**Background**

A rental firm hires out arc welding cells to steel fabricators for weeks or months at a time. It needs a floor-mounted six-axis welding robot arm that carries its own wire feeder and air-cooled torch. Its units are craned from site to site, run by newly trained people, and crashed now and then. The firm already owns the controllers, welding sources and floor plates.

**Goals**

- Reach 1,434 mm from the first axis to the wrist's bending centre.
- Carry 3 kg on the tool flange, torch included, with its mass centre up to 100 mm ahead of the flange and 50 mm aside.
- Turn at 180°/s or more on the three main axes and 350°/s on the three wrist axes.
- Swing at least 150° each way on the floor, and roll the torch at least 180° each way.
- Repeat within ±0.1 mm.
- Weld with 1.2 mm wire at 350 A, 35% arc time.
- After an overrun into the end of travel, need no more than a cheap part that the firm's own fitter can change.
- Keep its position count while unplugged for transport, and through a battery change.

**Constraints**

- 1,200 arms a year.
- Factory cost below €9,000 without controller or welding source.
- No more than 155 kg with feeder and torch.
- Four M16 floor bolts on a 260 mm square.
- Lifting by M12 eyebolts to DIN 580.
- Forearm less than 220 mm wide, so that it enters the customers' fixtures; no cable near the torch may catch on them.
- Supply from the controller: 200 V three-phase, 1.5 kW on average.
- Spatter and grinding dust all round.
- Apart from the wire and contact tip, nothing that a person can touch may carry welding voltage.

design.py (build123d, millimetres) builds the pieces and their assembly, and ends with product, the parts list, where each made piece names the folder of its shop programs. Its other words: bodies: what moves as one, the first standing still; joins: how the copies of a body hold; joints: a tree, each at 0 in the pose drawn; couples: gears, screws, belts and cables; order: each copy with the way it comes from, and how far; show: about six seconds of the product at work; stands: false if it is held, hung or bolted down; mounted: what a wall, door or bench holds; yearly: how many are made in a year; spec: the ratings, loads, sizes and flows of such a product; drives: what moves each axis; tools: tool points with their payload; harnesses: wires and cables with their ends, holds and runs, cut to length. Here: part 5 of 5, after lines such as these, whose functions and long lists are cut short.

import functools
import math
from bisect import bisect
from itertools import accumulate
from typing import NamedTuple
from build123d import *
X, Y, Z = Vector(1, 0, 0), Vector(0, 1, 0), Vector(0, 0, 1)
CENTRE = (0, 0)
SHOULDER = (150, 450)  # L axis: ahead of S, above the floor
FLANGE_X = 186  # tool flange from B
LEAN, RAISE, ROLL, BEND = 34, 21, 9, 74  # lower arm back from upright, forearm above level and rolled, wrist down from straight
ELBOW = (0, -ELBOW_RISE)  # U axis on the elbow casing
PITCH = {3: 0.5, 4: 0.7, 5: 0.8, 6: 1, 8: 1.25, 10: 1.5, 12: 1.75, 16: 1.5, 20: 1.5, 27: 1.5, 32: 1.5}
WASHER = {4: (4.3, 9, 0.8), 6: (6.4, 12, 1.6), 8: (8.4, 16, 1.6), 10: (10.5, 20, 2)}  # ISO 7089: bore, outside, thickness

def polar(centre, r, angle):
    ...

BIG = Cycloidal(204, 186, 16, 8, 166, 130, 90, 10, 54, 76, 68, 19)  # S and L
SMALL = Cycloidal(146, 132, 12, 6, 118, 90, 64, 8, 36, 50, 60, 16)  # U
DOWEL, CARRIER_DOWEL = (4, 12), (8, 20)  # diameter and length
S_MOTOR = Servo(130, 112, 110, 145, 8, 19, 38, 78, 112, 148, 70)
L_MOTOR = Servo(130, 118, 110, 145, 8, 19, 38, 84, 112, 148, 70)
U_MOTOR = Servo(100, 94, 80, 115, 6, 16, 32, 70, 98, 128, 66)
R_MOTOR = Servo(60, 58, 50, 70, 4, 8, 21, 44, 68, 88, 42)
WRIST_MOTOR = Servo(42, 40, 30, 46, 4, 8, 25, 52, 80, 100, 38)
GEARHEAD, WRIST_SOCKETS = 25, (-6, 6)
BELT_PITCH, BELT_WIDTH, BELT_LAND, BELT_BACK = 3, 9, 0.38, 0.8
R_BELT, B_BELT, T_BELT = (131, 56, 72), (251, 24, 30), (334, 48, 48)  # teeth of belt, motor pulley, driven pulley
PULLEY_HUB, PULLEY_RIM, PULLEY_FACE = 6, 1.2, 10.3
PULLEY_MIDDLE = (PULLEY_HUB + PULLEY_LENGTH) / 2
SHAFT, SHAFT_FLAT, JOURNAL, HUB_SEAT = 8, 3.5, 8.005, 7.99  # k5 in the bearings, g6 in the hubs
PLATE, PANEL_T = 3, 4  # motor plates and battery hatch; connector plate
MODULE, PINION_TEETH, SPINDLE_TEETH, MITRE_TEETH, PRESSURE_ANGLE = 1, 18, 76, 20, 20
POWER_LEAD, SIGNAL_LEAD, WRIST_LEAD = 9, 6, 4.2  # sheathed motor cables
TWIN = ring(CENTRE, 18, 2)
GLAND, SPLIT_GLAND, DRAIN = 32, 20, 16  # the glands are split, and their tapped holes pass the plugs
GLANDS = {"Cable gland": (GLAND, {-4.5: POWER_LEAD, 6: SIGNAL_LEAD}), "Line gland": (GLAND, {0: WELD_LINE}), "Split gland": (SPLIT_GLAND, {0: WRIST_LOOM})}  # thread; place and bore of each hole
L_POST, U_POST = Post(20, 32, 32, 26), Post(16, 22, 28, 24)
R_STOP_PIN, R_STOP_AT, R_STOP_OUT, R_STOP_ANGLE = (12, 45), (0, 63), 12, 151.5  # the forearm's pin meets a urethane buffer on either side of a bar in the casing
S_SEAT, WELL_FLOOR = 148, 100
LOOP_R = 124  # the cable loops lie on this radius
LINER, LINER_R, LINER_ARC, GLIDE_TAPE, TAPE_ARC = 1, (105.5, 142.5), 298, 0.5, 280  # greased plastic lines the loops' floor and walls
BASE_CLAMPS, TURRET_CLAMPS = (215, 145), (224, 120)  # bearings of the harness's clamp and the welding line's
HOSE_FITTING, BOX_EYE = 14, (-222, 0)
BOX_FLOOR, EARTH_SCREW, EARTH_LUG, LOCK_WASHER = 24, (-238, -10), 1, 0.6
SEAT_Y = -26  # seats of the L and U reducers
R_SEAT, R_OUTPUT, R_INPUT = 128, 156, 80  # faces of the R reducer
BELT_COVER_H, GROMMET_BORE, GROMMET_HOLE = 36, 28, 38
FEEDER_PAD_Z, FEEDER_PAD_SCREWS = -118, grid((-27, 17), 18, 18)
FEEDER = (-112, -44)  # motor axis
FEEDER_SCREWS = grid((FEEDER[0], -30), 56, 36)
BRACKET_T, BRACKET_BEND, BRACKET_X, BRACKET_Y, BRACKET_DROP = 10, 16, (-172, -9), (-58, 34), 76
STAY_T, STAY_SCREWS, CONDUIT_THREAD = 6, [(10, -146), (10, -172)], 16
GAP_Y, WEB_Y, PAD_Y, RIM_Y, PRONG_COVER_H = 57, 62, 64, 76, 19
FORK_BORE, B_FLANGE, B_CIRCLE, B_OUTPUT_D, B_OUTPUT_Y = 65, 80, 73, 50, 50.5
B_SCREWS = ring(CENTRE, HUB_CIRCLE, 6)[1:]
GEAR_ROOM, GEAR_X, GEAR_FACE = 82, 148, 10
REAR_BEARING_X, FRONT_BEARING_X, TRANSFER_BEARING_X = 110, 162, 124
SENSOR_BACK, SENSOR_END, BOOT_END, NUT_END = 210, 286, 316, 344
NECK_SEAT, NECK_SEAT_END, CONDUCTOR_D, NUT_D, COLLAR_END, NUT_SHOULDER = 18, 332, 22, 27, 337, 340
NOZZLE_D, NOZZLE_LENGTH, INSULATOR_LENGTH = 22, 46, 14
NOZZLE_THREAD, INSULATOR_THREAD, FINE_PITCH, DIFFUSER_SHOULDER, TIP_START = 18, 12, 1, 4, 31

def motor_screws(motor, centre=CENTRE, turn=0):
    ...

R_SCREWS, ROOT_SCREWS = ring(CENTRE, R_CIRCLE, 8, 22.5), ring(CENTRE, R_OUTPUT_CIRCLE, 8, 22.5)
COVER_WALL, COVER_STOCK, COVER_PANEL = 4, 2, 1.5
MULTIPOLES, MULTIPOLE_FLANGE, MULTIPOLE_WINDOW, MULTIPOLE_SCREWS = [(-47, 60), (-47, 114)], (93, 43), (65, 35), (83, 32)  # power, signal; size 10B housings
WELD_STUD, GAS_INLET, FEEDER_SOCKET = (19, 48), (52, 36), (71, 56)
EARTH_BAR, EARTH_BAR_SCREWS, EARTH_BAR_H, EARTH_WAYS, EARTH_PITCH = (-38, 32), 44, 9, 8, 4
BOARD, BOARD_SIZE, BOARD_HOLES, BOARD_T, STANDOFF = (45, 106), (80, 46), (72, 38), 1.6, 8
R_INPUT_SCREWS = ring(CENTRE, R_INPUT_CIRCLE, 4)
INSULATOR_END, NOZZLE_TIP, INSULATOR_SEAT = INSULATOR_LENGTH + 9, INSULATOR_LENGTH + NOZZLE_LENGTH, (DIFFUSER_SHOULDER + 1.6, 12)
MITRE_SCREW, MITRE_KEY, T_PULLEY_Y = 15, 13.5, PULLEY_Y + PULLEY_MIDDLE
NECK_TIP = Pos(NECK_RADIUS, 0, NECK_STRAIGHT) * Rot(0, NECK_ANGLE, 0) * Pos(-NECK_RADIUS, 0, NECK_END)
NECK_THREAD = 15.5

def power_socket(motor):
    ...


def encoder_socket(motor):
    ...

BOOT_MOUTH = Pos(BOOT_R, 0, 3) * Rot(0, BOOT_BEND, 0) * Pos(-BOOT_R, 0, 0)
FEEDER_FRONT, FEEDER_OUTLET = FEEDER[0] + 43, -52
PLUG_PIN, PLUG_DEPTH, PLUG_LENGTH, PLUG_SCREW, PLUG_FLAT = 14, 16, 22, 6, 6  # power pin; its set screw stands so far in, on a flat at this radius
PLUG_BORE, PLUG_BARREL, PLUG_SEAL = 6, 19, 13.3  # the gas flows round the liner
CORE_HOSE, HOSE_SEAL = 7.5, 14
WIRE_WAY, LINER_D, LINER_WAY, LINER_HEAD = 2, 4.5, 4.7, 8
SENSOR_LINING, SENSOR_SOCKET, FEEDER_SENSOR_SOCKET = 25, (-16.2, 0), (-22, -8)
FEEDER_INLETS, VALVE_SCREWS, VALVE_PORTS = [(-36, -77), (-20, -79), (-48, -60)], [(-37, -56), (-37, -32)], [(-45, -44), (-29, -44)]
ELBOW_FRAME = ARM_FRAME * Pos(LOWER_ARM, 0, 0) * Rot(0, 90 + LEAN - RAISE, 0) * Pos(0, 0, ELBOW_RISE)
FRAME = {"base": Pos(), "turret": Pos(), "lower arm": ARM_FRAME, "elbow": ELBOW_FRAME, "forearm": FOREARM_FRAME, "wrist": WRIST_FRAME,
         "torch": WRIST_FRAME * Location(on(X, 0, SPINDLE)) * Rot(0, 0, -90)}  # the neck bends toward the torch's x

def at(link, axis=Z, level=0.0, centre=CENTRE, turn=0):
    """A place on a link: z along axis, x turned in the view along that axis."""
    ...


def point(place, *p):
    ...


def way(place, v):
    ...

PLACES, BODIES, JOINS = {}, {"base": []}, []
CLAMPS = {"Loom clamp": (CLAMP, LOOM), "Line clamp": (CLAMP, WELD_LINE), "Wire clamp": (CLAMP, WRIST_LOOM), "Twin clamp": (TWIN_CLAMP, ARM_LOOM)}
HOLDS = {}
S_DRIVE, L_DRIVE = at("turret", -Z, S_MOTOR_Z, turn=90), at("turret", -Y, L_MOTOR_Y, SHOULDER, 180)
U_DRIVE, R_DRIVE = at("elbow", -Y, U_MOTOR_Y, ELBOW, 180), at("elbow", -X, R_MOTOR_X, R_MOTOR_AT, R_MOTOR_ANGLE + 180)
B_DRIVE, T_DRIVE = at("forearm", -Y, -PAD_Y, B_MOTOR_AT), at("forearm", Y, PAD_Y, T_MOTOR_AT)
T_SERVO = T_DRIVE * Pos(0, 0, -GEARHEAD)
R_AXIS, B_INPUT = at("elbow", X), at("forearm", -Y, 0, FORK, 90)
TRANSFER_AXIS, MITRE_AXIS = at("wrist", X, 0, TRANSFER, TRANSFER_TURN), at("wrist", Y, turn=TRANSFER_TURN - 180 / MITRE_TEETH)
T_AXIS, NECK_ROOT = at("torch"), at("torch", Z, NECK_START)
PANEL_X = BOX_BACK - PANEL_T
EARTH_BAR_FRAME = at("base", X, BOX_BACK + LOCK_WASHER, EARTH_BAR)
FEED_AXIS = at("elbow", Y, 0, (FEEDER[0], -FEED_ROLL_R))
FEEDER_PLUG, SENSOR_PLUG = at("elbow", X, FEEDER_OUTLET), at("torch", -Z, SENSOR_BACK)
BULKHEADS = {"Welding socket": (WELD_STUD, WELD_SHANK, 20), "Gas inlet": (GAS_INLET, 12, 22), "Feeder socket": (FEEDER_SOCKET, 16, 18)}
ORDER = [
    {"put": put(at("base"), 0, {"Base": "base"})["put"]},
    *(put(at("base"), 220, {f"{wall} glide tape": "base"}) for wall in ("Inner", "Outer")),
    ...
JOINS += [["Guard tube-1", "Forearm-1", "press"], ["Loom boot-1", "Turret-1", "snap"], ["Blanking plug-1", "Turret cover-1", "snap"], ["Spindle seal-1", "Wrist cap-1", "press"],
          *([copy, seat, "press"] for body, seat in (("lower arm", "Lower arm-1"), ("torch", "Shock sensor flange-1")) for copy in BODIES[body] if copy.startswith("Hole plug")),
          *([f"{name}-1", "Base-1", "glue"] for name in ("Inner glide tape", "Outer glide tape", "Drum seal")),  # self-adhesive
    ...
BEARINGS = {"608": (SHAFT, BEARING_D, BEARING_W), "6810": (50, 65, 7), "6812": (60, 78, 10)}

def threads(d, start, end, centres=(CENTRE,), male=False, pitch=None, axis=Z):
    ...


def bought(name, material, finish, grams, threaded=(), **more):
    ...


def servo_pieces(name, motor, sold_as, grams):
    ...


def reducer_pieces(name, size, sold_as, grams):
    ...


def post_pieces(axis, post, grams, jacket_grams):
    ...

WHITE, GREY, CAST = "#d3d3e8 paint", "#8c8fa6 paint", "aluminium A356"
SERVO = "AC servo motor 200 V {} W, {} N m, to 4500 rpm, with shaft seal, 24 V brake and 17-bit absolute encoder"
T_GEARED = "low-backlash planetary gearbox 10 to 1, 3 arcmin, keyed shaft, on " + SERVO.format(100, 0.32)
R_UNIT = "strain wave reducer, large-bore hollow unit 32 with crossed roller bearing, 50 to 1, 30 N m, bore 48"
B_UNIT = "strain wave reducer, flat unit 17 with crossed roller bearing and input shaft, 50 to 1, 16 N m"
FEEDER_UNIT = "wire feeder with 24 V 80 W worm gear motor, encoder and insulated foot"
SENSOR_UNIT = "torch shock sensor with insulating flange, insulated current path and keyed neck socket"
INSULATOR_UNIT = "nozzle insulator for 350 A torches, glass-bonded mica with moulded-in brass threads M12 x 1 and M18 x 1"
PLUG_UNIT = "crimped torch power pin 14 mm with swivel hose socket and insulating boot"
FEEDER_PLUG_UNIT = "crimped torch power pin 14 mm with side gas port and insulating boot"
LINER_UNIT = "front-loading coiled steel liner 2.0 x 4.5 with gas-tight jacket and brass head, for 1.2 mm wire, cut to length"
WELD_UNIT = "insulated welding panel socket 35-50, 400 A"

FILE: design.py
MADE = {
    "Base": ("cast iron", GREY), "Turret": (CAST, WHITE), "Lower arm": (CAST, WHITE), "Elbow casing": (CAST, WHITE), "Forearm": (CAST, WHITE), "Wrist body": (CAST, WHITE),
    "Turret cover": (CAST, WHITE), "Elbow cover": (CAST, WHITE), "R belt cover": (CAST, WHITE), "B belt cover": (CAST, WHITE), "T belt cover": (CAST, WHITE),
    "Connector plate": ("mild steel S235", GREY), "Battery hatch": ("mild steel S235", GREY), "Feeder bracket": ("mild steel S235", WHITE), "R motor plate": ("mild steel S235", "zinc steel"),
    "Wrist motor plate": ("mild steel S235", "zinc steel"), "Stop dog": ("steel C45", WHITE), "S motor flange": ("aluminium 6061-T6", "aluminium"), "Wrist cap": ("aluminium 6061-T6", "#24242c paint"),
    "Spindle": ("alloy steel 42CrMo4", "ground steel"), "Pinion": ("alloy steel 42CrMo4", "ground steel"), "Trunnion": ("steel C45", "bright steel"),
    "Trunnion spacer": ("steel C45", "bright steel"), "Eccentric bush": ("steel C45", "bright steel"), "Transfer shaft": ("steel C45", "ground steel"),
    "Mitre shaft": ("steel C45", "ground steel"), "R input sleeve": ("aluminium 6061-T6", "aluminium"), "Guard tube": ("acetal (POM)", "black plastic"),
    "Torch mount": ("aluminium 6061-T6", "#24242c paint"), "Neck nut": ("brass C360", "brass"), "Neck collar": ("brass C360", "brass"), "Torch neck": ("copper", "copper"),
    "Diffuser": ("brass C360", "brass"), "Gas nozzle": ("copper", "nickel"), "Battery board": ("FR4", "green plastic"),
    "S stop post": ("structural steel S355", "zinc steel"), "R stop bar": ("steel C45", "blackened steel"), "R stop buffer": ("rubber", "black rubber"),  # the buffer is cast polyurethane sheet
    "Loop shelf": ("acetal (POM)", "white plastic"), "Loop guard": ("acetal (POM)", "white plastic"), "Floor liner": ("PP", "white plastic"),
    "Loop roof": ("galvanised steel DX51D", "zinc steel"), "Conduit stay": ("mild steel S235", WHITE),
    **{f"{name} gasket": ("rubber NBR", "grey rubber") for name in ("Turret", "Elbow", "R belt", "Prong")},
}
PIECES = {
    **{name: {"folder": name.lower().replace(" ", "_"), "material": material, "finish": finish} for name, (material, finish) in MADE.items()},
    **{name: {"bought": "ISO4762 " + name.split()[1], "finish": "zinc steel"} for name in PLACES if name.startswith("Screw")},
    **{f"Screw {size}": {"bought": "ISO4762 " + size, "finish": "blackened steel"} for size in ("M4x35", "M8x10")},
    **{f"Set screw {size}": {"bought": "ISO4026 " + size} for size in ("M4x4", "M6x6")},
    **{f"Washer M{d}": bought(f"hardened washer 300 HV, {bore} x {outside} x {t}", "alloy steel", "zinc steel", round(0.0062 * (outside ** 2 - bore ** 2) * t, 1))
       for d, (bore, outside, t) in WASHER.items()},
    **{f"Dowel pin {d}x{length}": bought(f"hardened dowel pin {d} m6 x {length}, steel, ISO 8734", "hardened steel, 60 HRC", "ground steel", round(0.0062 * d * d * length, 1))
       for d, length in (DOWEL, CARRIER_DOWEL, R_STOP_PIN)},
    "Parallel key": bought("parallel key DIN6885 A 2 x 2 x 8, steel C45", "steel C45", "bright steel", 0.24),
    "Saddle washer": bought("saddle washer M4 x 12 for 36 mm rounds", "steel", "zinc steel", 1.7),
    **servo_pieces("S motor", S_MOTOR, SERVO.format(850, 5.4), 7000),
    **servo_pieces("L motor", L_MOTOR, SERVO.format(1300, 8.3), 8500),
    **servo_pieces("U motor", U_MOTOR, SERVO.format(550, 2.9), 4500),
    **servo_pieces("R motor", R_MOTOR, SERVO.format(200, 0.64), 1400),
    **servo_pieces("B motor", WRIST_MOTOR, SERVO.format(100, 0.32), 700),
    **servo_pieces("T motor", WRIST_MOTOR, T_GEARED, 700),
    "T gearhead case": bought(T_GEARED, "steel", "black paint", 170, threads(4, 0, -8, motor_screws(WRIST_MOTOR))),
    "T gearhead carrier": bought(T_GEARED, "steel", "bright steel", 80),
    **reducer_pieces("Large", BIG, "two-stage cycloidal reducer 60 with main bearings, 121 to 1, 600 N m", 10000),
    **reducer_pieces("Small", SMALL, "two-stage cycloidal reducer 25 with main bearings, 121 to 1, 245 N m", 4700),
    "R reducer housing": bought(R_UNIT, "alloy steel", WHITE, 1900),
    "R reducer output": bought(R_UNIT, "bearing steel", "bright steel", 700, threads(6, R_OUTPUT, R_OUTPUT - 12, ROOT_SCREWS)),
    "R reducer wave generator": bought(R_UNIT, "alloy steel", "bright steel", 400, threads(3, R_INPUT, R_INPUT + 8, R_INPUT_SCREWS)),
    "B reducer housing": bought(B_UNIT, "alloy steel", "grey steel", 300),
    "B reducer output": bought(B_UNIT, "bearing steel", "bright steel", 170, threads(4, B_OUTPUT_Y, B_OUTPUT_Y + 9.5, B_SCREWS)),
    "B reducer wave generator": bought(B_UNIT, "alloy steel", "bright steel", 70),
    **{f"Pulley {n} teeth": bought(f"flanged servo pulley with short hub, 3 mm pitch, {n} teeth, bore 8", "aluminium 6061", "aluminium", g, threads(4, SHAFT / 2, 8, [(0, PULLEY_HUB / 2)], axis=X))
       for n, g in ((24, 14), (30, 22), (56, 75))},
    "Pulley 72 teeth": bought("ring pulley with one flange, 3 mm pitch, 72 teeth, bore 52", "aluminium 6061", "aluminium", 50),
    "Pulley 48 teeth": bought("flanged pulley without hub, 3 mm pitch, 48 teeth, bore 8 with keyway", "aluminium 7075", "aluminium", 52, threads(4, SHAFT / 2, 21, [(0, PULLEY_MIDDLE)], axis=Y)),
    **{f"{axis} belt": bought(f"timing belt round-tooth 3 mm, 9 wide, endless, {BELT_PITCH * belt[0]} long, {belt[0]} teeth", "rubber", "black rubber", round(0.06 * belt[0]), flexible=True)
       for axis, belt in zip("RBT", (R_BELT, B_BELT, T_BELT))},
    "Mitre gear": bought("stock ground mitre gear, module 1, 20 teeth, carburised, bore 8 with keyway", "case-hardening steel 16MnCr5", "ground steel", 12,
                         threads(4, SHAFT / 2, 8, [(0, MITRE_SCREW)], axis=Y)),
    **{f"Bearing {name} {part} ring": bought(f"sealed ball bearing {name} C3, {bore} x {d} x {width}", "bearing steel", "ground steel", round(share * 0.0045 * (d * d - bore * bore) * width, 1))
       for name, (bore, d, width) in BEARINGS.items() for part, share in (("outer", 0.65), ("inner", 0.35))},
    "Spindle seal": bought("rotary shaft seal 60 x 74 x 5, nbr", "rubber NBR", "black rubber", 12),
    **{f"Toothed washer M{d}": bought(f"serrated lock washer DIN 6798 A {d}.3", "spring steel", "zinc steel", grams) for d, grams in ((4, 0.17), (5, 0.3))},
    "Earth bar": bought("push-in earth terminal bar, 8 ways to 2.5 mm2", "brass", "nickel", 24),
    "Shim ring": bought("shim ring 8 x 14 x 0.5, steel, DIN 988", "spring steel", "bright steel", 0.4),
    **{name: bought(f"half of a split cable clamp, bore {bore}", "PA6-GF30", "dark grey plastic", size[0] / 6) for name, (size, bore) in CLAMPS.items()},
    **{name: bought(f"split sealing gland M{thread} x 1.5 with strain relief, slit insert for " + " and ".join(f"{d} mm" for d in holes.values()), "PA6", "black plastic", round(0.02 * thread ** 2),
                    threads(thread, 0, -9, male=True)) for name, (thread, holes) in GLANDS.items()},
    "Loom seal": bought("slit twin grommet for two 17 mm looms, for a 48 x 32 notch", "rubber NBR", "black rubber", 14),
    "Drum seal": bought("self-adhesive oiled felt strip 6 x 3, 940 long", "felt", "grey felt", 5),
    **{f"{wall} glide tape": bought(f"self-adhesive UHMW-PE glide tape {GLIDE_TAPE} x {width}, cut to length", "UHMW-PE tape", "white plastic", grams, flexible=True)
       for wall, width, grams in (("Inner", 125, 30), ("Outer", 160, 54))},
    "Conduit socket": bought("insulating bulkhead quick coupling for wire conduit, M16 x 1.5", "PA6-GF30", "black plastic", 12, threads(CONDUIT_THREAD, 0, -14, male=True)),
    "Conduit socket nut": bought("gland lock nut M16 x 1.5", "PA6-GF30", "black plastic", 1, threads(CONDUIT_THREAD, -STAY_T, -STAY_T - 5)),
    "Loom boot": bought("slit push-in elbow boot for two 17 mm looms", "rubber NBR", "black rubber", 45),
    "Grommet": bought(f"rubber grommet {GROMMET_BORE} x {GROMMET_HOLE} x {COVER_WALL}", "rubber NBR", "black rubber", 7),
    "Blanking plug": bought("closed rubber grommet for a 14 hole", "rubber NBR", "black rubber", 1),
    "Hole plug": bought("push-in hole plug 8", "rubber NBR", "black rubber", 0.2),
    "Window bung": bought("oval rubber bung for a 26 x 37 opening", "rubber NBR", "black rubber", 11),
    "S stop jacket": bought("urethane bush 19.5 x 32 x 16, 90 Shore A", "polyurethane rubber", "light grey plastic", 9),
    **post_pieces("L", L_POST, 147, 13),
    **post_pieces("U", U_POST, 77, 10),
    "Hose fitting": bought("straight push-in grease fitting M6 for 6 mm hose", "brass", "nickel", 7, threads(6, 0, -5, male=True)),
    "Grease way plug": bought("socket sealing plug M8 x 6", "steel", "blackened steel", 2, threads(8, 0, -6, male=True)),
    "Grease outlet plug": bought("socket sealing plug M6 x 6", "steel", "blackened steel", 1, threads(6, 0, -6, male=True)),
    "Spindle shim": bought("peelable shim ring 73 x 78 x 0.5", "stainless steel 304", "bright steel", 2),
    "Reducer grease fitting": bought("short straight grease fitting M6", "steel", "blackened steel", 3, threads(6, 0, -5, male=True)),
    "Drain plug": bought("short socket drain plug M16 x 1.5 with captive seal", "steel", "zinc steel", 19, threads(DRAIN, 0, -9, male=True)),
    "Standoff": bought("hexagon standoff M3 x 8, male and female", "brass", "nickel", 2, threads(3, 0, -PLATE, male=True) + threads(3, STANDOFF, 2)),
    "Power socket": bought("heavy-duty modular panel socket, size 10B, 6 contacts of 40 A, 25 of 10 A and leading earth, 250 V", "aluminium A380", "grey paint", 230),
    "Signal socket": bought("heavy-duty panel socket, size 10B, 42 crimp contacts, 250 V 10 A", "aluminium A380", "grey paint", 210),
    **{name + part: bought(sold_as + part, material, finish, share * d, threads(d - 0.3, *span, male=not part, pitch=1))
       for (name, (_, d, _)), (sold_as, material, finish, weight) in zip(BULKHEADS.items(), (
           (WELD_UNIT, "PA6-GF30", "black plastic", 1), ("bulkhead push-in fitting 6 mm", "brass", "nickel", 2), ("circular panel socket, 12 pins", "brass", "nickel", 2)))
       for part, share, span in (("", weight, (0, -14)), (" nut", weight / 8, (-PANEL_T, -PANEL_T - 4)))},
    "Welding socket contact": bought(WELD_UNIT, "brass", "brass", 56),
    "Feeder body": bought(FEEDER_UNIT, "steel", "#1c1c2a paint", 4000, threads(6, FEEDER_PAD_Z + BRACKET_T, FEEDER_PAD_Z + BRACKET_T + 12, FEEDER_SCREWS)
                          + threads(4, FEEDER[0] - 43, FEEDER[0] - 31, VALVE_SCREWS, axis=X) + threads(6, 13, PLUG_PIN / 2, [(FEEDER_OUTLET - PLUG_SCREW, 0)], axis=Y)),
    "Torch plug": bought(PLUG_UNIT, "brass", "brass", 55),
    "Torch plug boot": bought(PLUG_UNIT, "PA6-GF30", "black plastic", 5),
    "Feeder plug": bought(FEEDER_PLUG_UNIT, "brass", "brass", 75),
    "Feeder plug boot": bought(FEEDER_PLUG_UNIT, "PA6-GF30", "black plastic", 5),
    "Cable liner head": bought(LINER_UNIT, "spring steel", "bright steel", 12, flexible=True),
    "Cable liner tail": bought(LINER_UNIT, "spring steel", "bright steel", 6, flexible=True),
    **{f"{name} O-ring": bought(f"O-ring {bore} x 1, FKM", "rubber FKM", "black rubber", 0.1) for name, bore in (("Plug", 12), ("Liner", LINER_D), ("Hose", CORE_HOSE), ("Neck", 16))},
    "Gas valve": bought("shielding gas solenoid valve 24 V 6 W, manifold mounted, with plug-in coil contacts", "PA6-GF30", "grey plastic", 150),
    "Feeder drive roll": bought(FEEDER_UNIT, "tool steel O1", "bright steel", 140),
    "Feeder pressure roll": bought(FEEDER_UNIT, "tool steel O1", "bright steel", 60),
    "Shock sensor": bought(SENSOR_UNIT, "aluminium 6061", "chrome", 245),
    "Shock sensor flange": bought(SENSOR_UNIT, "glass epoxy G11", "black plastic", 50),
    "Shock sensor lining": bought(SENSOR_UNIT, "glass epoxy G11", "brown plastic", 35, threads(NUT_D, BOOT_END, NECK_SEAT_END - 0.2, male=True)),
    "Shock sensor conductor": bought(SENSOR_UNIT, "brass", "brass", 300, threads(6, CONDUCTOR_D / 2, PLUG_PIN / 2, [(0, SENSOR_BACK + PLUG_SCREW)], axis=X)),
    "Neck sleeve": bought("silicone-coated glass fibre sleeving 14 x 17, 4 kV, spatter-proof", "silicone", "black rubber", 14, flexible=True),
    "Insulating washer": bought("insulating washer 17.4 x 25 x 3", "glass epoxy G11", "brown plastic", 1.5),
    "Insulator": bought(INSULATOR_UNIT, "glass-mica ceramic", "white plastic", 10),
    "Insulator nut": bought(INSULATOR_UNIT, "brass", "brass", 4, threads(INSULATOR_THREAD, DIFFUSER_SHOULDER, INSULATOR_SEAT[1], pitch=FINE_PITCH)),
    "Insulator nozzle seat": bought(INSULATOR_UNIT, "brass", "brass", 6, threads(NOZZLE_THREAD, INSULATOR_END, INSULATOR_LENGTH, male=True, pitch=FINE_PITCH)),
    "Shock sensor boot": bought(SENSOR_UNIT, "silicone", "black rubber", 25),
    "Neck liner": bought("coiled steel neck liner 1.7 x 3.4 with collar, for 1.2 mm wire", "spring steel", "bright steel", 14, flexible=True),
    "Contact tip": bought("contact tip M6 x 28 for 1.2 mm wire", "copper", "copper", 8, threads(6, TIP_START, 38, male=True)),
}
PIECES["Diffuser"]["threads"] = threads(10, -13, -3, male=True) + threads(INSULATOR_THREAD, *INSULATOR_SEAT[::-1], male=True, pitch=FINE_PITCH)
PIECES["Gas nozzle"]["threads"] = threads(NOZZLE_THREAD, INSULATOR_LENGTH, INSULATOR_END + 2, pitch=FINE_PITCH)
PIECES["Torch neck"]["threads"] = [{"male": False, "d": 10, "pitch": PITCH[10], "from": point(NECK_TIP, 0, 0, 0), "to": point(NECK_TIP, 0, 0, -NECK_THREAD)}]


# ================================================================ wiring
# Rails, from the controller cabinet and the welding source, which are left out:
#   200 V three-phase, six servo amplifiers, power socket: S 6.9 A, L 9 A, U 3.8 A, R 1.6 A, B and T 0.9 A; three times that at peak.
#     S and L have the socket's six 40 A contacts and M23 plugs of 28 A; the inline power plugs bear 600 V and 5 A with all their contacts loaded
#   earth, the power socket's leading contact: to the earth bar, and from there to the connector plate, the base and each motor's frame
#   24 V, 3 A, the safety unit's brake contactors, power socket: a pair of wires to each of the six brakes
#   5 V, 0.1 A for each encoder, the amplifiers' encoder inputs, signal socket: supply, and a screened twisted serial pair whose screen has its own pin in every plug
#   3.6 V, 0.2 mA, the cell on the battery board: keeps the six encoders' turn counts
#   24 V, 4 A, the welding source's feeder control, feeder socket: feed motor and gas valve in one cable, its encoder and the shock sensor in a screened one
#   welding current, 30 to 350 A, at 35% arc time 207 A without end, welding socket: through the feeder and the torch cable to the contact tip
# The shock sensor's contact returns through its own lead and the feeder socket to the safety unit; like the stop buttons, it drops the
# servo contactors and the brakes on two channels.
MOTORS = {"S": (S_DRIVE, S_MOTOR, 6.9), "L": (L_DRIVE, L_MOTOR, 9), "U": (U_DRIVE, U_MOTOR, 3.8), "R": (R_DRIVE, R_MOTOR, 1.6), "B": (B_DRIVE, WRIST_MOTOR, 0.9),
          "T": (T_SERVO, WRIST_MOTOR, 0.9)}
KINDS, UPPER, BACK_UP = ("power", "signal"), "URBT", ("VBAT", "GND")
LINKS = {"shoulder": ("turret", X, Z, ((-44, -98, 244), (-36, -120, 232))), "elbow": ("elbow", -Z, Y, ((76, -108, -5), (97, -116, -5)))}
SMALL_PLUGS, LINK_PLUGS = ("Micro-Fit 2x3", "DF11 2x4"), ("Micro-Fit 2x12", "DF11 2x14")  # the inline plugs pass the boot's port
GAUGES, DATA_PINS, LEADING_EARTH, SHEATH_END = dict(zip(MOTORS, (16, 16, 18, 24, 24, 24))), (5, 6, 7), 32, 44
HOLDS["boot"] = "Loom boot-1", PLACES["Loom boot"][0] * BOOT_MOUTH * Pos(0, 0, 5), Z


def via(link, *points):
    return [point(FRAME[link], *p) for p in points]


def run(covering, *stations):
    return {"via": list(stations), "cover": covering}


def plug_end(copy, by, place, p, out, row=Y, **more):
    return {"on": copy, "by": by, "at": point(place, *p), "out": way(place, out), "row": way(place, row), **more}


def held(name, aside=0):
    copy, place, along = HOLDS[name]
    return {"by": copy, "at": point(place, aside, 0, 0), "along": way(place, along), **({"after": copy} if "clamp" in copy else {})}


def motor_ends(axes):
    """A motor's power and encoder plugs are of different makes, so that they can't be swapped."""
    ends = {}
    for axis in axes:
        place, motor, _ = MOTORS[axis]
        if motor.shaft > SHAFT:
            plugs = ("brake", "M17 6" if motor is U_MOTOR else "M23 6", power_socket(motor), X, Y), ("encoder", "M12 8", encoder_socket(motor), X, Y)
        elif motor is R_MOTOR:
            plugs = [("stator", by, (motor.body / 2 + 5, -10, z), -Y, Z) for by, z in zip(SMALL_PLUGS, (-21, -34))]
        else:
            plugs = [("encoder", by, (0, v, -motor.encoder), -Z, X) for by, v in zip(SMALL_PLUGS, WRIST_SOCKETS)]
        for kind, (part, by, *where) in zip(KINDS, plugs):
            ends[f"{axis} {kind}"] = plug_end(f"{axis} motor {part}-1", by, place, *where, keyed=f"lead length and sleeve marked {axis}", after=HOLDS["roll"][0])
    return ends


def cores(kind, axis):
    """Net, colour and current of each pin of a motor's plug."""
    amps = MOTORS[axis][2]
    table = {"power": (("U", "red", amps), ("V", "white", amps), ("W", "blue", amps), ("PE", "green-yellow", 0), ("BK+", "brown", 0.5), ("BK-", "black", 0.5)),
             "signal": (("5V", "red", 0.1), ("0V", "black", 0.1), ("VBAT", "orange", 0.001), ("GND", "grey", 0.001), ("PS+", "blue", 0.01), ("PS-", "violet", 0.01), ("FG", "screen", 0))}
    return [(pin, net if net in (*BACK_UP, "PE") else f"{axis}_{net}", colour, load) for pin, (net, colour, load) in enumerate(table[kind], 1)]

def at_source(kind, axis, pin):
    """The end and pin in the base that feed a pin of a motor's plug."""
    k = list(MOTORS).index(axis)
    if kind == "power":
        return ("power", 3 * k + pin) if pin < 4 else ("earth bar", k + 1) if pin == 4 else ("power", 14 + 2 * k + pin)
    return ("signal", 5 * k + pin) if pin < 3 else ("cell", 2 * k + pin - 2) if pin < 5 else ("signal", 5 * k + pin - 2)


def at_link(kind, axis, pin, end=None):
    return end or f"{kind} link", len(cores(kind, axis)) * UPPER.index(axis) + pin


def at_motor(kind, axis, pin):
    return f"{axis} {kind}", pin


def at_strip(kind, axis, pin):
    return f"{axis} {kind} sheath", pin


def singles(kind, axes, pins, start, end, size):
    return [[net, "{}.{}".format(*start(kind, axis, pin)), "{}.{}".format(*end(kind, axis, pin)), size.format(colour), amps]
            for axis in axes for pin, net, colour, amps in cores(kind, axis) if pin in pins]


def sheathed(kind, axes, pins, start, end, sold_as, d):
    return [{"kind": sold_as, "d": d, "from": start(kind, axis, pins[0])[0], "to": end(kind, axis, pins[0])[0],
             "cores": [[net, *(str(side(kind, axis, pin)[1]) for side in (start, end)), colour, amps] for pin, net, colour, amps in cores(kind, axis) if pin in pins]} for axis in axes]


def fine_wires(axes, start, end, kinds=KINDS):
    """Phases, earth, brake and encoder supply inside the castings."""
    return [wire for axis in axes for kind, pins, gauge in (("power", (1, 2, 3), GAUGES[axis]), ("power", (4,), min(GAUGES[axis], 18)), ("power", (5, 6), 24), ("signal", (1, 2, 3, 4), 26))
            if kind in kinds for wire in singles(kind, axis, pins, start, end, f"AWG{gauge} {{}} PTFE 600 V")]


def fine_pairs(axes, start, end):
    return sheathed("signal", axes, DATA_PINS, start, end, "2x0.14 screened twisted pair PTFE robot cable", 2.2)


def gland_holds(axes):
    """Each motor lead has a hole of its own in the gland's insert."""
    return {f"{axis} {kind} gland": held(f"{axis} gland", aside) for axis in axes for kind, aside in zip(KINDS, GLANDS["Cable gland"][1])}


def sheath_ends(axes, body):
    """The motor leads' sheaths end inside the casting."""
    return {f"{axis} {kind} sheath": {"body": body, "by": "strip", "at": point(HOLDS[f"{axis} gland"][1], aside, 0, -SHEATH_END), "along": way(HOLDS[f"{axis} gland"][1], Z)}
            for axis in axes for kind, aside in zip(KINDS, GLANDS["Cable gland"][1])}


def motor_lead(name, inside, outside):
    return [*inside, f"{name} sheath", SHEATH_END, f"{name} gland", *outside, name]


def motor_cables(axes):
    return [*sheathed("power", axes, range(1, 7), at_strip, at_motor, "6x1.5 PUR robot cable 600 V", POWER_LEAD),
            *sheathed("signal", axes, range(1, 8), at_strip, at_motor, "6x0.25 screened twisted pair PUR robot cable", SIGNAL_LEAD)]


def link_end(name, kind, side, mates):
    """One half of an inline pair in the turret's side box or under the elbow's cover; side 1 is the lower arm's."""
    link, out, row, places = LINKS[name]
    return {"body": link, "by": LINK_PLUGS[KINDS.index(kind)], "at": point(FRAME[link], *places[KINDS.index(kind)]), "out": way(FRAME[link], out * side), "row": way(FRAME[link], row),
            "mates": mates}


def rolling_loop(start, sense):
    """The U that rolls between the drum's floor and the turret."""
    return via("base", *((*polar(CENTRE, LOOP_R, start + sense * a), z) for a, z in ((35, 24), (70, 24), (100, 29), (124, 58), (131, 96), (124, 134), (100, 163), (65, 167))))


def through_panel(copy, by, centre, depth, **more):
    return plug_end(copy, by, FRAME["base"], (PANEL_X + depth, *centre), X, **more)


def lower_arm_harness(kind, back, *lengths, **conductors):
    """Flexing cores in a sleeve; back is the loom's place beside its twin, toward the arm's back."""
    return {
        "name": f"Lower arm {kind}", "after": HOLDS["arm foot"][0],
        "ends": {"shoulder": link_end("shoulder", kind, 1, f"Base harness.{kind} link"), "elbow": link_end("elbow", kind, 1, f"Upper arm harness.{kind} link")},
        "holds": {name: held(name, sense * back) for name, sense in (("boot", -1), ("arm foot", 1), ("arm head", -1), ("cheek", 1))},
        "runs": [run("sleeve", "shoulder", lengths[0], [4 - back, -108, 270], [8 - back, -108, 298], "boot",
                     lengths[1], [78 - back, -120, 360 + back], [120 - back, -126, 428], [110 - back, -112, 500], "arm foot", 272, "arm head",
                     lengths[2], *via("lower arm", (520, -122, 8 + back), (620, -124, 16 + back)), *via("elbow", (26 - back, -110, -150)), "cheek", lengths[3], "elbow")],
        **conductors,
    }


# Whatever ends on the connector plate lies in a service loop, so that the plate comes 80 mm off and folds down
BASE_HARNESS = {
    "name": "Base harness", "after": HOLDS["base"][0],
    "ends": {**{kind: through_panel("Connector plate-1", f"heavy-duty {ways}", c, 16, drawn=f"{kind.title()} socket-1", amps=10, fitted_in_place=True)  # amps of the smallest contact
                for kind, c, ways in zip(KINDS, MULTIPOLES, (LEADING_EARTH, 42))},
             "earth": plug_end("Base-1", "ring M5", FRAME["base"], (*EARTH_SCREW, BOX_FLOOR + LOCK_WASHER), X, Z),
             "earth bar": plug_end("Earth bar-1", "spring", EARTH_BAR_FRAME, (0, 0, EARTH_BAR_H), Z, X, pitch=EARTH_PITCH),
             "cell": {"board": "Battery board-1", "ref": "J1"}, **motor_ends("SL"), **sheath_ends("SL", "turret"),
             **{f"{kind} link": link_end("shoulder", kind, -1, f"Lower arm {kind}.shoulder") for kind in KINDS},
             "spine foot": {"body": "base", "by": "strip", "at": [-122, -50, 30], "along": [1, -0.7, -0.3]},
             "spine head": {"body": "turret", "by": "strip", "at": [-120, -48, 196], "along": [0, 0.7, 1]}},
    "holds": {**{name: held(name) for name in ("base", "turret")}, **gland_holds("SL"),
              "box": {"at": [-150, -42, 42], "along": [1, 0, -0.3]}, "riser": {"at": [-116, -32, 235], "along": [0, 0.2, 1]}},
    "runs": [run("braid", "power", 175, [-215, -52, 85], [-195, -56, 108], [-175, -50, 75], "box"), run("braid", "signal", 195, [-215, -62, 128], [-185, -74, 120], [-188, -72, 70], "box"),
             run("braid", "cell", 220, [-215, 10, 104], [-212, -30, 100], [-195, -38, 60], "box"), ["earth", 100, "box"],
             run("braid", "earth bar", 200, [-220, -58, 52], [-203, -74, 92], [-184, -62, 56], "box"),
             run("sleeve", "box", 33, "spine foot", 30, "base", 645, *rolling_loop(BASE_CLAMPS[0], 1), "turret", 63, "spine head", 45, "riser"),
             motor_lead("S power", ("riser", 65), (245, [-125, 95, 276], [-80, 155, 296], [-20, 168, 310])),
             motor_lead("S signal", ("riser", 75), (225, [-125, 90, 290], [-70, 125, 326], [-15, 118, 346])),
             motor_lead("L power", ("riser", 110), (272, [-118, 90, 326], [-76, 125, 385], [-26, 140, 440])),
             motor_lead("L signal", ("riser", 120), (315, [-118, 94, 336], [-65, 145, 390], [5, 170, 440])),
             run("braid", "riser", 150, [-106, -48, 280], [-86, -84, 262], "power link"), run("braid", "riser", 165, [-106, -48, 266], [-85, -85, 244], [-74, -112, 234], "signal link")],
    "wires": [*fine_wires("SL", at_source, at_strip), *fine_wires(UPPER, at_source, at_link),
              *(["PE", f"earth bar.{k}", far, "AWG14 green-yellow PTFE 600 V"] for k, far in enumerate((f"power.{LEADING_EARTH}", "earth.1"), len(MOTORS) + 1))],
    "cables": [*fine_pairs("SL", at_source, at_strip), *fine_pairs(UPPER, at_source, at_link), *motor_cables("SL"),
               {"kind": "black PA hose 6x4", "d": 6, "from": "spine foot", "to": "spine head"}],  # a springy spine in the sleeve keeps the S loop's U open
}
UPPER_ARM_HARNESS = {  # from the roll clamp to the trough gland, its sleeve is spatter-proof silicone on glass fibre
    "name": "Upper arm harness", "after": HOLDS["roll"][0],
    "ends": {**motor_ends(UPPER), **sheath_ends("U", "elbow"), **{f"{kind} link": link_end("elbow", kind, -1, f"Lower arm {kind}.elbow") for kind in KINDS}},
    "holds": {**{name: held(name) for name in ("roll", "trough gland")}, **gland_holds("U"), "window": {"at": point(ELBOW_FRAME, 84, -72, -48), "along": way(ELBOW_FRAME, (0, 1, -1))}},
    "runs": [*(run("braid", f"{kind} link", 150, *via("elbow", (x, -110, 32), (x, -88, 34), (84, -82, -10)), "window") for kind, x in zip(KINDS, (76, 94))),
             ["window", 135, *via("elbow", (76, -30, -72), (73, 10, -82)), "R power"],
             ["window", 135, *via("elbow", (86, -30, -72), (87, 10, -82)), "R signal"],
             motor_lead("U power", ("window", 180, *via("elbow", (90, -45, -90), (100, 10, -128))), (385, *via("elbow", (90, 158, -140), (20, 145, -120), (-80, 120, -112), (-145, 118, -155)))),
             motor_lead("U signal", ("window", 180, *via("elbow", (86, -45, -90), (90, 10, -128))), (355, *via("elbow", (80, 156, -150), (20, 168, -128), (-65, 152, -114), (-122, 147, -158)))),
             run("braid", "window", 160, *via("elbow", (70, -50, -58), (56, -42, -48), (36, -42, -44), (20, -58, -30), (17, -74, -12)), "roll"),
             run("sleeve", "roll", 340, *via("elbow", (15, -22, 7), (40, -7, 8)), *via("forearm", (160, 7, 9), (225, 24, 10), (258, 36, 0)), "trough gland"),
             *(["trough gland", length, *via("forearm", (274, 44, z), (295, 56, z)), f"B {kind}"] for kind, length, z in zip(KINDS, (110, 102), (-84, -72))),
             *(["trough gland", length, *via("forearm", (262, 10, z - 6), (244, -52, z), (240, -78, z)), f"T {kind}"] for kind, length, z in zip(KINDS, (186, 200), (-64, -90)))],
    "wires": fine_wires("U", at_link, at_strip) + fine_wires("R", at_link, at_motor) + fine_wires("BT", at_link, at_motor, ["signal"]),
    "cables": [*fine_pairs("U", at_link, at_strip), *fine_pairs("RBT", at_link, at_motor), *motor_cables("U"),
               *sheathed("power", "BT", range(1, 7), at_link, at_motor, "6x0.2 PTFE robot cable 600 V", WRIST_LEAD)],
}
FEEDER_CORES = [[net, str(k), str(k), colour, amps] for k, (net, colour, amps) in enumerate((
    ("M+", "red", 4), ("M-", "black", 4), ("GAS+", "orange", 0.25), ("GAS-", "grey", 0.25), ("F_5V", "brown", 0.1), ("F_0V", "white", 0.1), ("F_A", "green", 0.01), ("F_B", "yellow", 0.01),
    ("SHOCK1", "violet", 0.02), ("SHOCK2", "pink", 0.02), ("F_FG", "screen", 0)), 1)]
WELDING_LINE = {  # the three welding cores are crimped in one 50 mm2 sleeve at each end; the stiff gas hose is the S loop's spine
    "name": "Welding line", "after": HOLDS["line base"][0],
    "ends": {"current in": through_panel("Welding socket contact-1", "screw", WELD_STUD, 18), "gas in": through_panel("Gas inlet-1", "fitting", GAS_INLET, 14),
             "control in": through_panel("Connector plate-1", "M17 12", FEEDER_SOCKET, 14, drawn="Feeder socket-1"),
             **{name: plug_end("Feeder body-1", by, ELBOW_FRAME, (FEEDER_FRONT, *c), X, after="@feeder")
                for name, by, c in zip(("current out", "gas out", "control out"), ("screw", "fitting", "Micro-Fit 2x6"), FEEDER_INLETS)}},
    "holds": {**{name: held(name) for name in ("line base", "line turret", "line gland", "hood", "line foot", "line head", "line elbow")}, "box": {"at": [-124, 47, 33], "along": [1, 0.6, -0.3]}},
    "runs": [["current in", 200, [-208, 38, 72], [-184, 54, 92], [-160, 44, 62], "box"], ["gas in", 200, [-215, 30, 31], [-188, -12, 31], [-160, 12, 33], "box"],
             ["control in", 200, [-212, 71, 80], [-182, 72, 106], [-160, 56, 72], "box"],
             run("sleeve", "box", 34, "line base", 628, *rolling_loop(BASE_CLAMPS[1], -1), "line turret", 120, "line gland", 198, [-92, 66, 360],
                 "hood", 650, [-152, -90, 368], [-85, -180, 335], [40, -205, 385], [90, -200, 500], "line foot", 211, "line head"),
             run("white sleeve", "line head", 450, *via("elbow", (-10, -195, -290), (-45, -185, -190), (-15, -145, -105)), "line elbow"),
             *(["line elbow", length, f"{name} out"] for name, length in (("current", 112), ("gas", 120), ("control", 102)))],
    "wires": 3 * [["WELD", "current in.1", "current out.1", "16 mm2 black silicone flex", 69]],
    "cables": [{"kind": "black PA gas hose 6x4", "d": 6, "from": "gas in", "to": "gas out"},
               {"kind": "4x0.75 PTFE robot cable", "d": 5, "from": "control in", "to": "control out", "cores": FEEDER_CORES[:4]},
               {"kind": "6x0.14 screened twisted pair robot cable", "d": 5, "from": "control in", "to": "control out", "cores": FEEDER_CORES[4:]}],
}
TORCH_ENDS = {"feeder": ("Feeder body-1", FEEDER_PLUG), "torch": ("Shock sensor conductor-1", SENSOR_PLUG)}
TORCH_CABLE = {  # six loose copper strands twist with R and T round a core hose, which swivels in the torch's pin; the liner slides in that hose and the gas flows round it
    "name": "Torch cable", "after": "@feeder",
    "ends": {**{name: plug_end(socket, "mould", place, (0, 0, PLUG_LENGTH), Z, drawn=f"{name.title()} plug-1") for name, (socket, place) in TORCH_ENDS.items()},
             "feeder switch": plug_end("Feeder body-1", "M5 3", ELBOW_FRAME, (FEEDER_FRONT, *FEEDER_SENSOR_SOCKET), X),
             "torch switch": plug_end("Shock sensor-1", "M5 3", T_AXIS, (*SENSOR_SOCKET, SENSOR_BACK), -Z)},
    "holds": {f"{name} fork": {"at": point(place, 0, 0, PLUG_LENGTH + 30), "along": way(place, Z)} for name, (_, place) in TORCH_ENDS.items()},
    "runs": [run("sleeve", "feeder", 30, "feeder fork", 816, *via("forearm", (100, 0, -6), (300, -6, -8), (500, 0, 10), (600, -4, 14), (668, -4, -22)), "torch fork", 30, "torch"),
             ["feeder switch", 54, "feeder fork"], ["torch switch", 38, "torch fork"]],
    "wires": [["WELD", f"feeder.{k}", f"torch.{k}", "10 mm2 black silicone flex", 34.5] for k in range(1, 7)],
    "cables": [{"kind": "PTFE hose 7.5x6", "d": CORE_HOSE, "from": "feeder", "to": "torch"},
               {"kind": "2x0.14 silicone robot cable", "d": 3, "from": "feeder switch", "to": "torch switch", "cores": [[f"SHOCK{k}", str(k), str(k), "violet", 0.02] for k in (1, 2)]}],
}
GREASE_LINE = {
    "name": "S grease line", "after": "Hose fitting-2",
    "ends": {name: plug_end(f"Hose fitting-{k}", "fitting", place, (0, 0, HOSE_FITTING), Z) for k, (name, place) in enumerate(zip(("sump", "wall"), PLACES["Hose fitting"]), 1)},
    "runs": [["sump", 118, [-160, 44, 118], "wall"]],
    "cables": [{"kind": "PA grease hose 6x3", "d": 6, "from": "sump", "to": "wall"}],
}
ARM_ENDS = [functools.partial(at_link, end=name) for name in LINKS]
HARNESSES = [BASE_HARNESS, lower_arm_harness("power", TWIN[0][0], 128, 330, 350, 93,
                                             wires=[*singles("power", UPPER, (1, 2, 3, 5, 6), *ARM_ENDS, "AWG18 black flex 600 V"),  # numbered cores
                                                    *singles("power", UPPER, (4,), *ARM_ENDS, "AWG18 {} flex 600 V")]),
             lower_arm_harness("signal", TWIN[1][0], 120, 328, 338, 100,
                               cables=[*(cable for pins in ((1, 2), (3, 4)) for cable in sheathed("signal", UPPER, pins, *ARM_ENDS, "2x0.25 robot cable", 3.9)),
                                       *sheathed("signal", UPPER, DATA_PINS, *ARM_ENDS, "2x0.14 screened twisted pair robot cable", 4)]),
             UPPER_ARM_HARNESS, WELDING_LINE, TORCH_CABLE, GREASE_LINE]


# ================================================================ product
def hinge(name, parent, child, place, travel=None):
    return {"name": name, "type": "hinge", "on": parent, "moves": child, "at": point(place, 0, 0, 0), "axis": way(place, Z), **({"range": travel} if travel else {})}


def geared(follows, drive, between, **how):
    return {"follows": follows, "drive": drive, "between": between, **how}


def drive(joint, motor, rated, peak, speed, **more):
    return {"joint": joint, "by": [f"{motor} stator-1", f"{motor} rotor-1"], "rated": rated, "peak": peak, "speed": speed, "brake": True, **more}


U_POSE = RAISE - LEAN
SEAM = [(20, 13, -33, -9, 19, 180), (5, 24, -25, 1, 16, 115), (3, 43.5, -5, 1.5, 8, 68.5), (10, 59.5, 16, -3, -2, 33), (20, 66, 25.5, -9, -6.5, 0),
        (30, 59.5, 16, -15, -2, -33), (37, 43.5, -5, -19.5, 8, -68.5), (35, 24, -25, -19, 16, -115), (20, 13, -33, -9, 19, -180)]
product = {
    "name": "Six-axis arc welding robot",
    "yearly": 1200,
    "pieces": PIECES,
    "bodies": BODIES,
    "joins": JOINS,
    "joints": [
        hinge("S", "base", "turret", at("base", Z, S_SEAT), [-170, 170]),
        hinge("L", "turret", "lower arm", at("turret", Y, SEAT_Y, SHOULDER), [-90 + LEAN, 155 + LEAN]),
        hinge("U", "lower arm", "elbow", at("elbow", -Y, SEAT_Y, ELBOW), [-85 - U_POSE, 150 - U_POSE]),  # with L, -175 to 190 from level
        hinge("R", "elbow", "forearm", at("elbow", X, R_SEAT + 12), [-150 - ROLL, 150 - ROLL]),
        hinge("B", "forearm", "wrist", at("wrist", -Y), [BEND - 135, BEND + 90]),  # -45 to 180 from pointing down
        hinge("T", "wrist", "torch", at("torch", Z, GEAR_X), [-200, 200]),
        *(hinge(f"{axis} rotor", link, f"{axis} rotor", place) for axis, link, place in zip(
            "SLURBT", ("turret", "turret", "elbow", "elbow", "forearm", "forearm"), (S_DRIVE, L_DRIVE, U_DRIVE, R_DRIVE, B_DRIVE, T_SERVO))),
        hinge("R input", "elbow", "R input", at("elbow", -X, R_SEAT - 20)),
        hinge("B input", "forearm", "B input", B_INPUT * Pos(0, 0, PAD_Y + 4)),
        hinge("transfer", "wrist", "transfer", TRANSFER_AXIS * Pos(0, 0, TRANSFER_BEARING_X)),
        hinge("mitre", "wrist", "mitre", MITRE_AXIS * Pos(0, 0, PAD_Y)),
        hinge("T gearhead", "forearm", "T gearhead", T_DRIVE),
        hinge("wire feed", "elbow", "feed roll", FEED_AXIS),
        hinge("pressure roll", "elbow", "pressure roll", PLACES["Feeder pressure roll"][0]),
    ],
    "couples": [
        geared("S rotor", "S", ["Large reducer input gear-1", "Large reducer crankshaft-1"], ratio=-120, unit=True),
        geared("L rotor", "L", ["Large reducer input gear-2", "Large reducer crankshaft-4"], ratio=-121, unit=True),
        geared("U rotor", "U", ["Small reducer input gear-1", "Small reducer crankshaft-1"], ratio=-121, unit=True),
        geared("R input", "R", ["R reducer wave generator-1", "R reducer output-1"], ratio=50, unit=True),
        geared("R rotor", "R input", ["Pulley 56 teeth-1", "Pulley 72 teeth-1"], belt="R belt-1"),
        geared("B input", "B", ["B reducer wave generator-1", "B reducer output-1"], ratio=-50, unit=True),
        geared("B rotor", "B input", ["Pulley 24 teeth-1", "Pulley 30 teeth-1"], belt="B belt-1"),
        geared("transfer", "T", ["Pinion-1", "Spindle-1"], ratio=-SPINDLE_TEETH / PINION_TEETH),
        geared("mitre", "transfer", ["Mitre gear-2", "Mitre gear-1"], ratio=-1),
        geared("T gearhead", "mitre", ["Pulley 48 teeth-2", "Pulley 48 teeth-1"], belt="T belt-1"),
        geared("T rotor", "T gearhead", ["T motor rotor-1", "T gearhead carrier-1"], ratio=10, unit=True),
        geared("pressure roll", "wire feed", ["Feeder pressure roll-1", "Feeder drive roll-1"], friction=True),
    ],
    "drives": [
        drive("S", "S motor", 510, 1300, 220), drive("L", "L motor", 600, 1500, 200), drive("U", "U motor", 245, 612, 220),
        drive("R", "R motor", 26, 62, 410), drive("B", "B motor", 15, 34, 410), drive("T", "T motor", 5, 10, 610, **{"with": "B"}),
        {"joint": "wire feed", "by": ["Feeder body-1", "Feeder drive roll-1"], "rated": 3, "peak": 6, "speed": 1000, "brake": False},
    ],
    "tools": [{"on": "Spindle-1", "at": point(T_AXIS, 0, 0, FLANGE_X), "payload_kg": 3}],
    "harnesses": HARNESSES,
    "order": ORDER,
    "show": [
        {"move": dict(zip("SLURBT", SEAM[0])), "seconds": 1.3},
        *({"move": {**dict(zip("SLURBT", taught)), "wire feed": 135 * k}, "seconds": 0.5, "steady": True} for k, taught in enumerate(SEAM[1:], 1)),
        {"move": dict.fromkeys("SLURBT", 0), "seconds": 1.3},
    ],
    "stands": False,
    "mounted": ["Base-1"],
    "spec": {"grams": 137000, "volts": 200, "watts": 1500,
             "flows": [{"of": "argon", "bar": 0.5, "in": point(ELBOW_FRAME, FEEDER_FRONT - 3, *FEEDER_INLETS[1]), "out": point(FEEDER_PLUG, (PLUG_BORE + LINER_D) / 4, 0, PLUG_LENGTH - 1)},
                       {"of": "argon", "bar": 0.5, "in": point(SENSOR_PLUG, (PLUG_BORE + LINER_D) / 4, 0, PLUG_LENGTH - 1), "out": point(NECK_ROOT * NECK_TIP, 6, 0, NOZZLE_TIP - 6)}]},
}
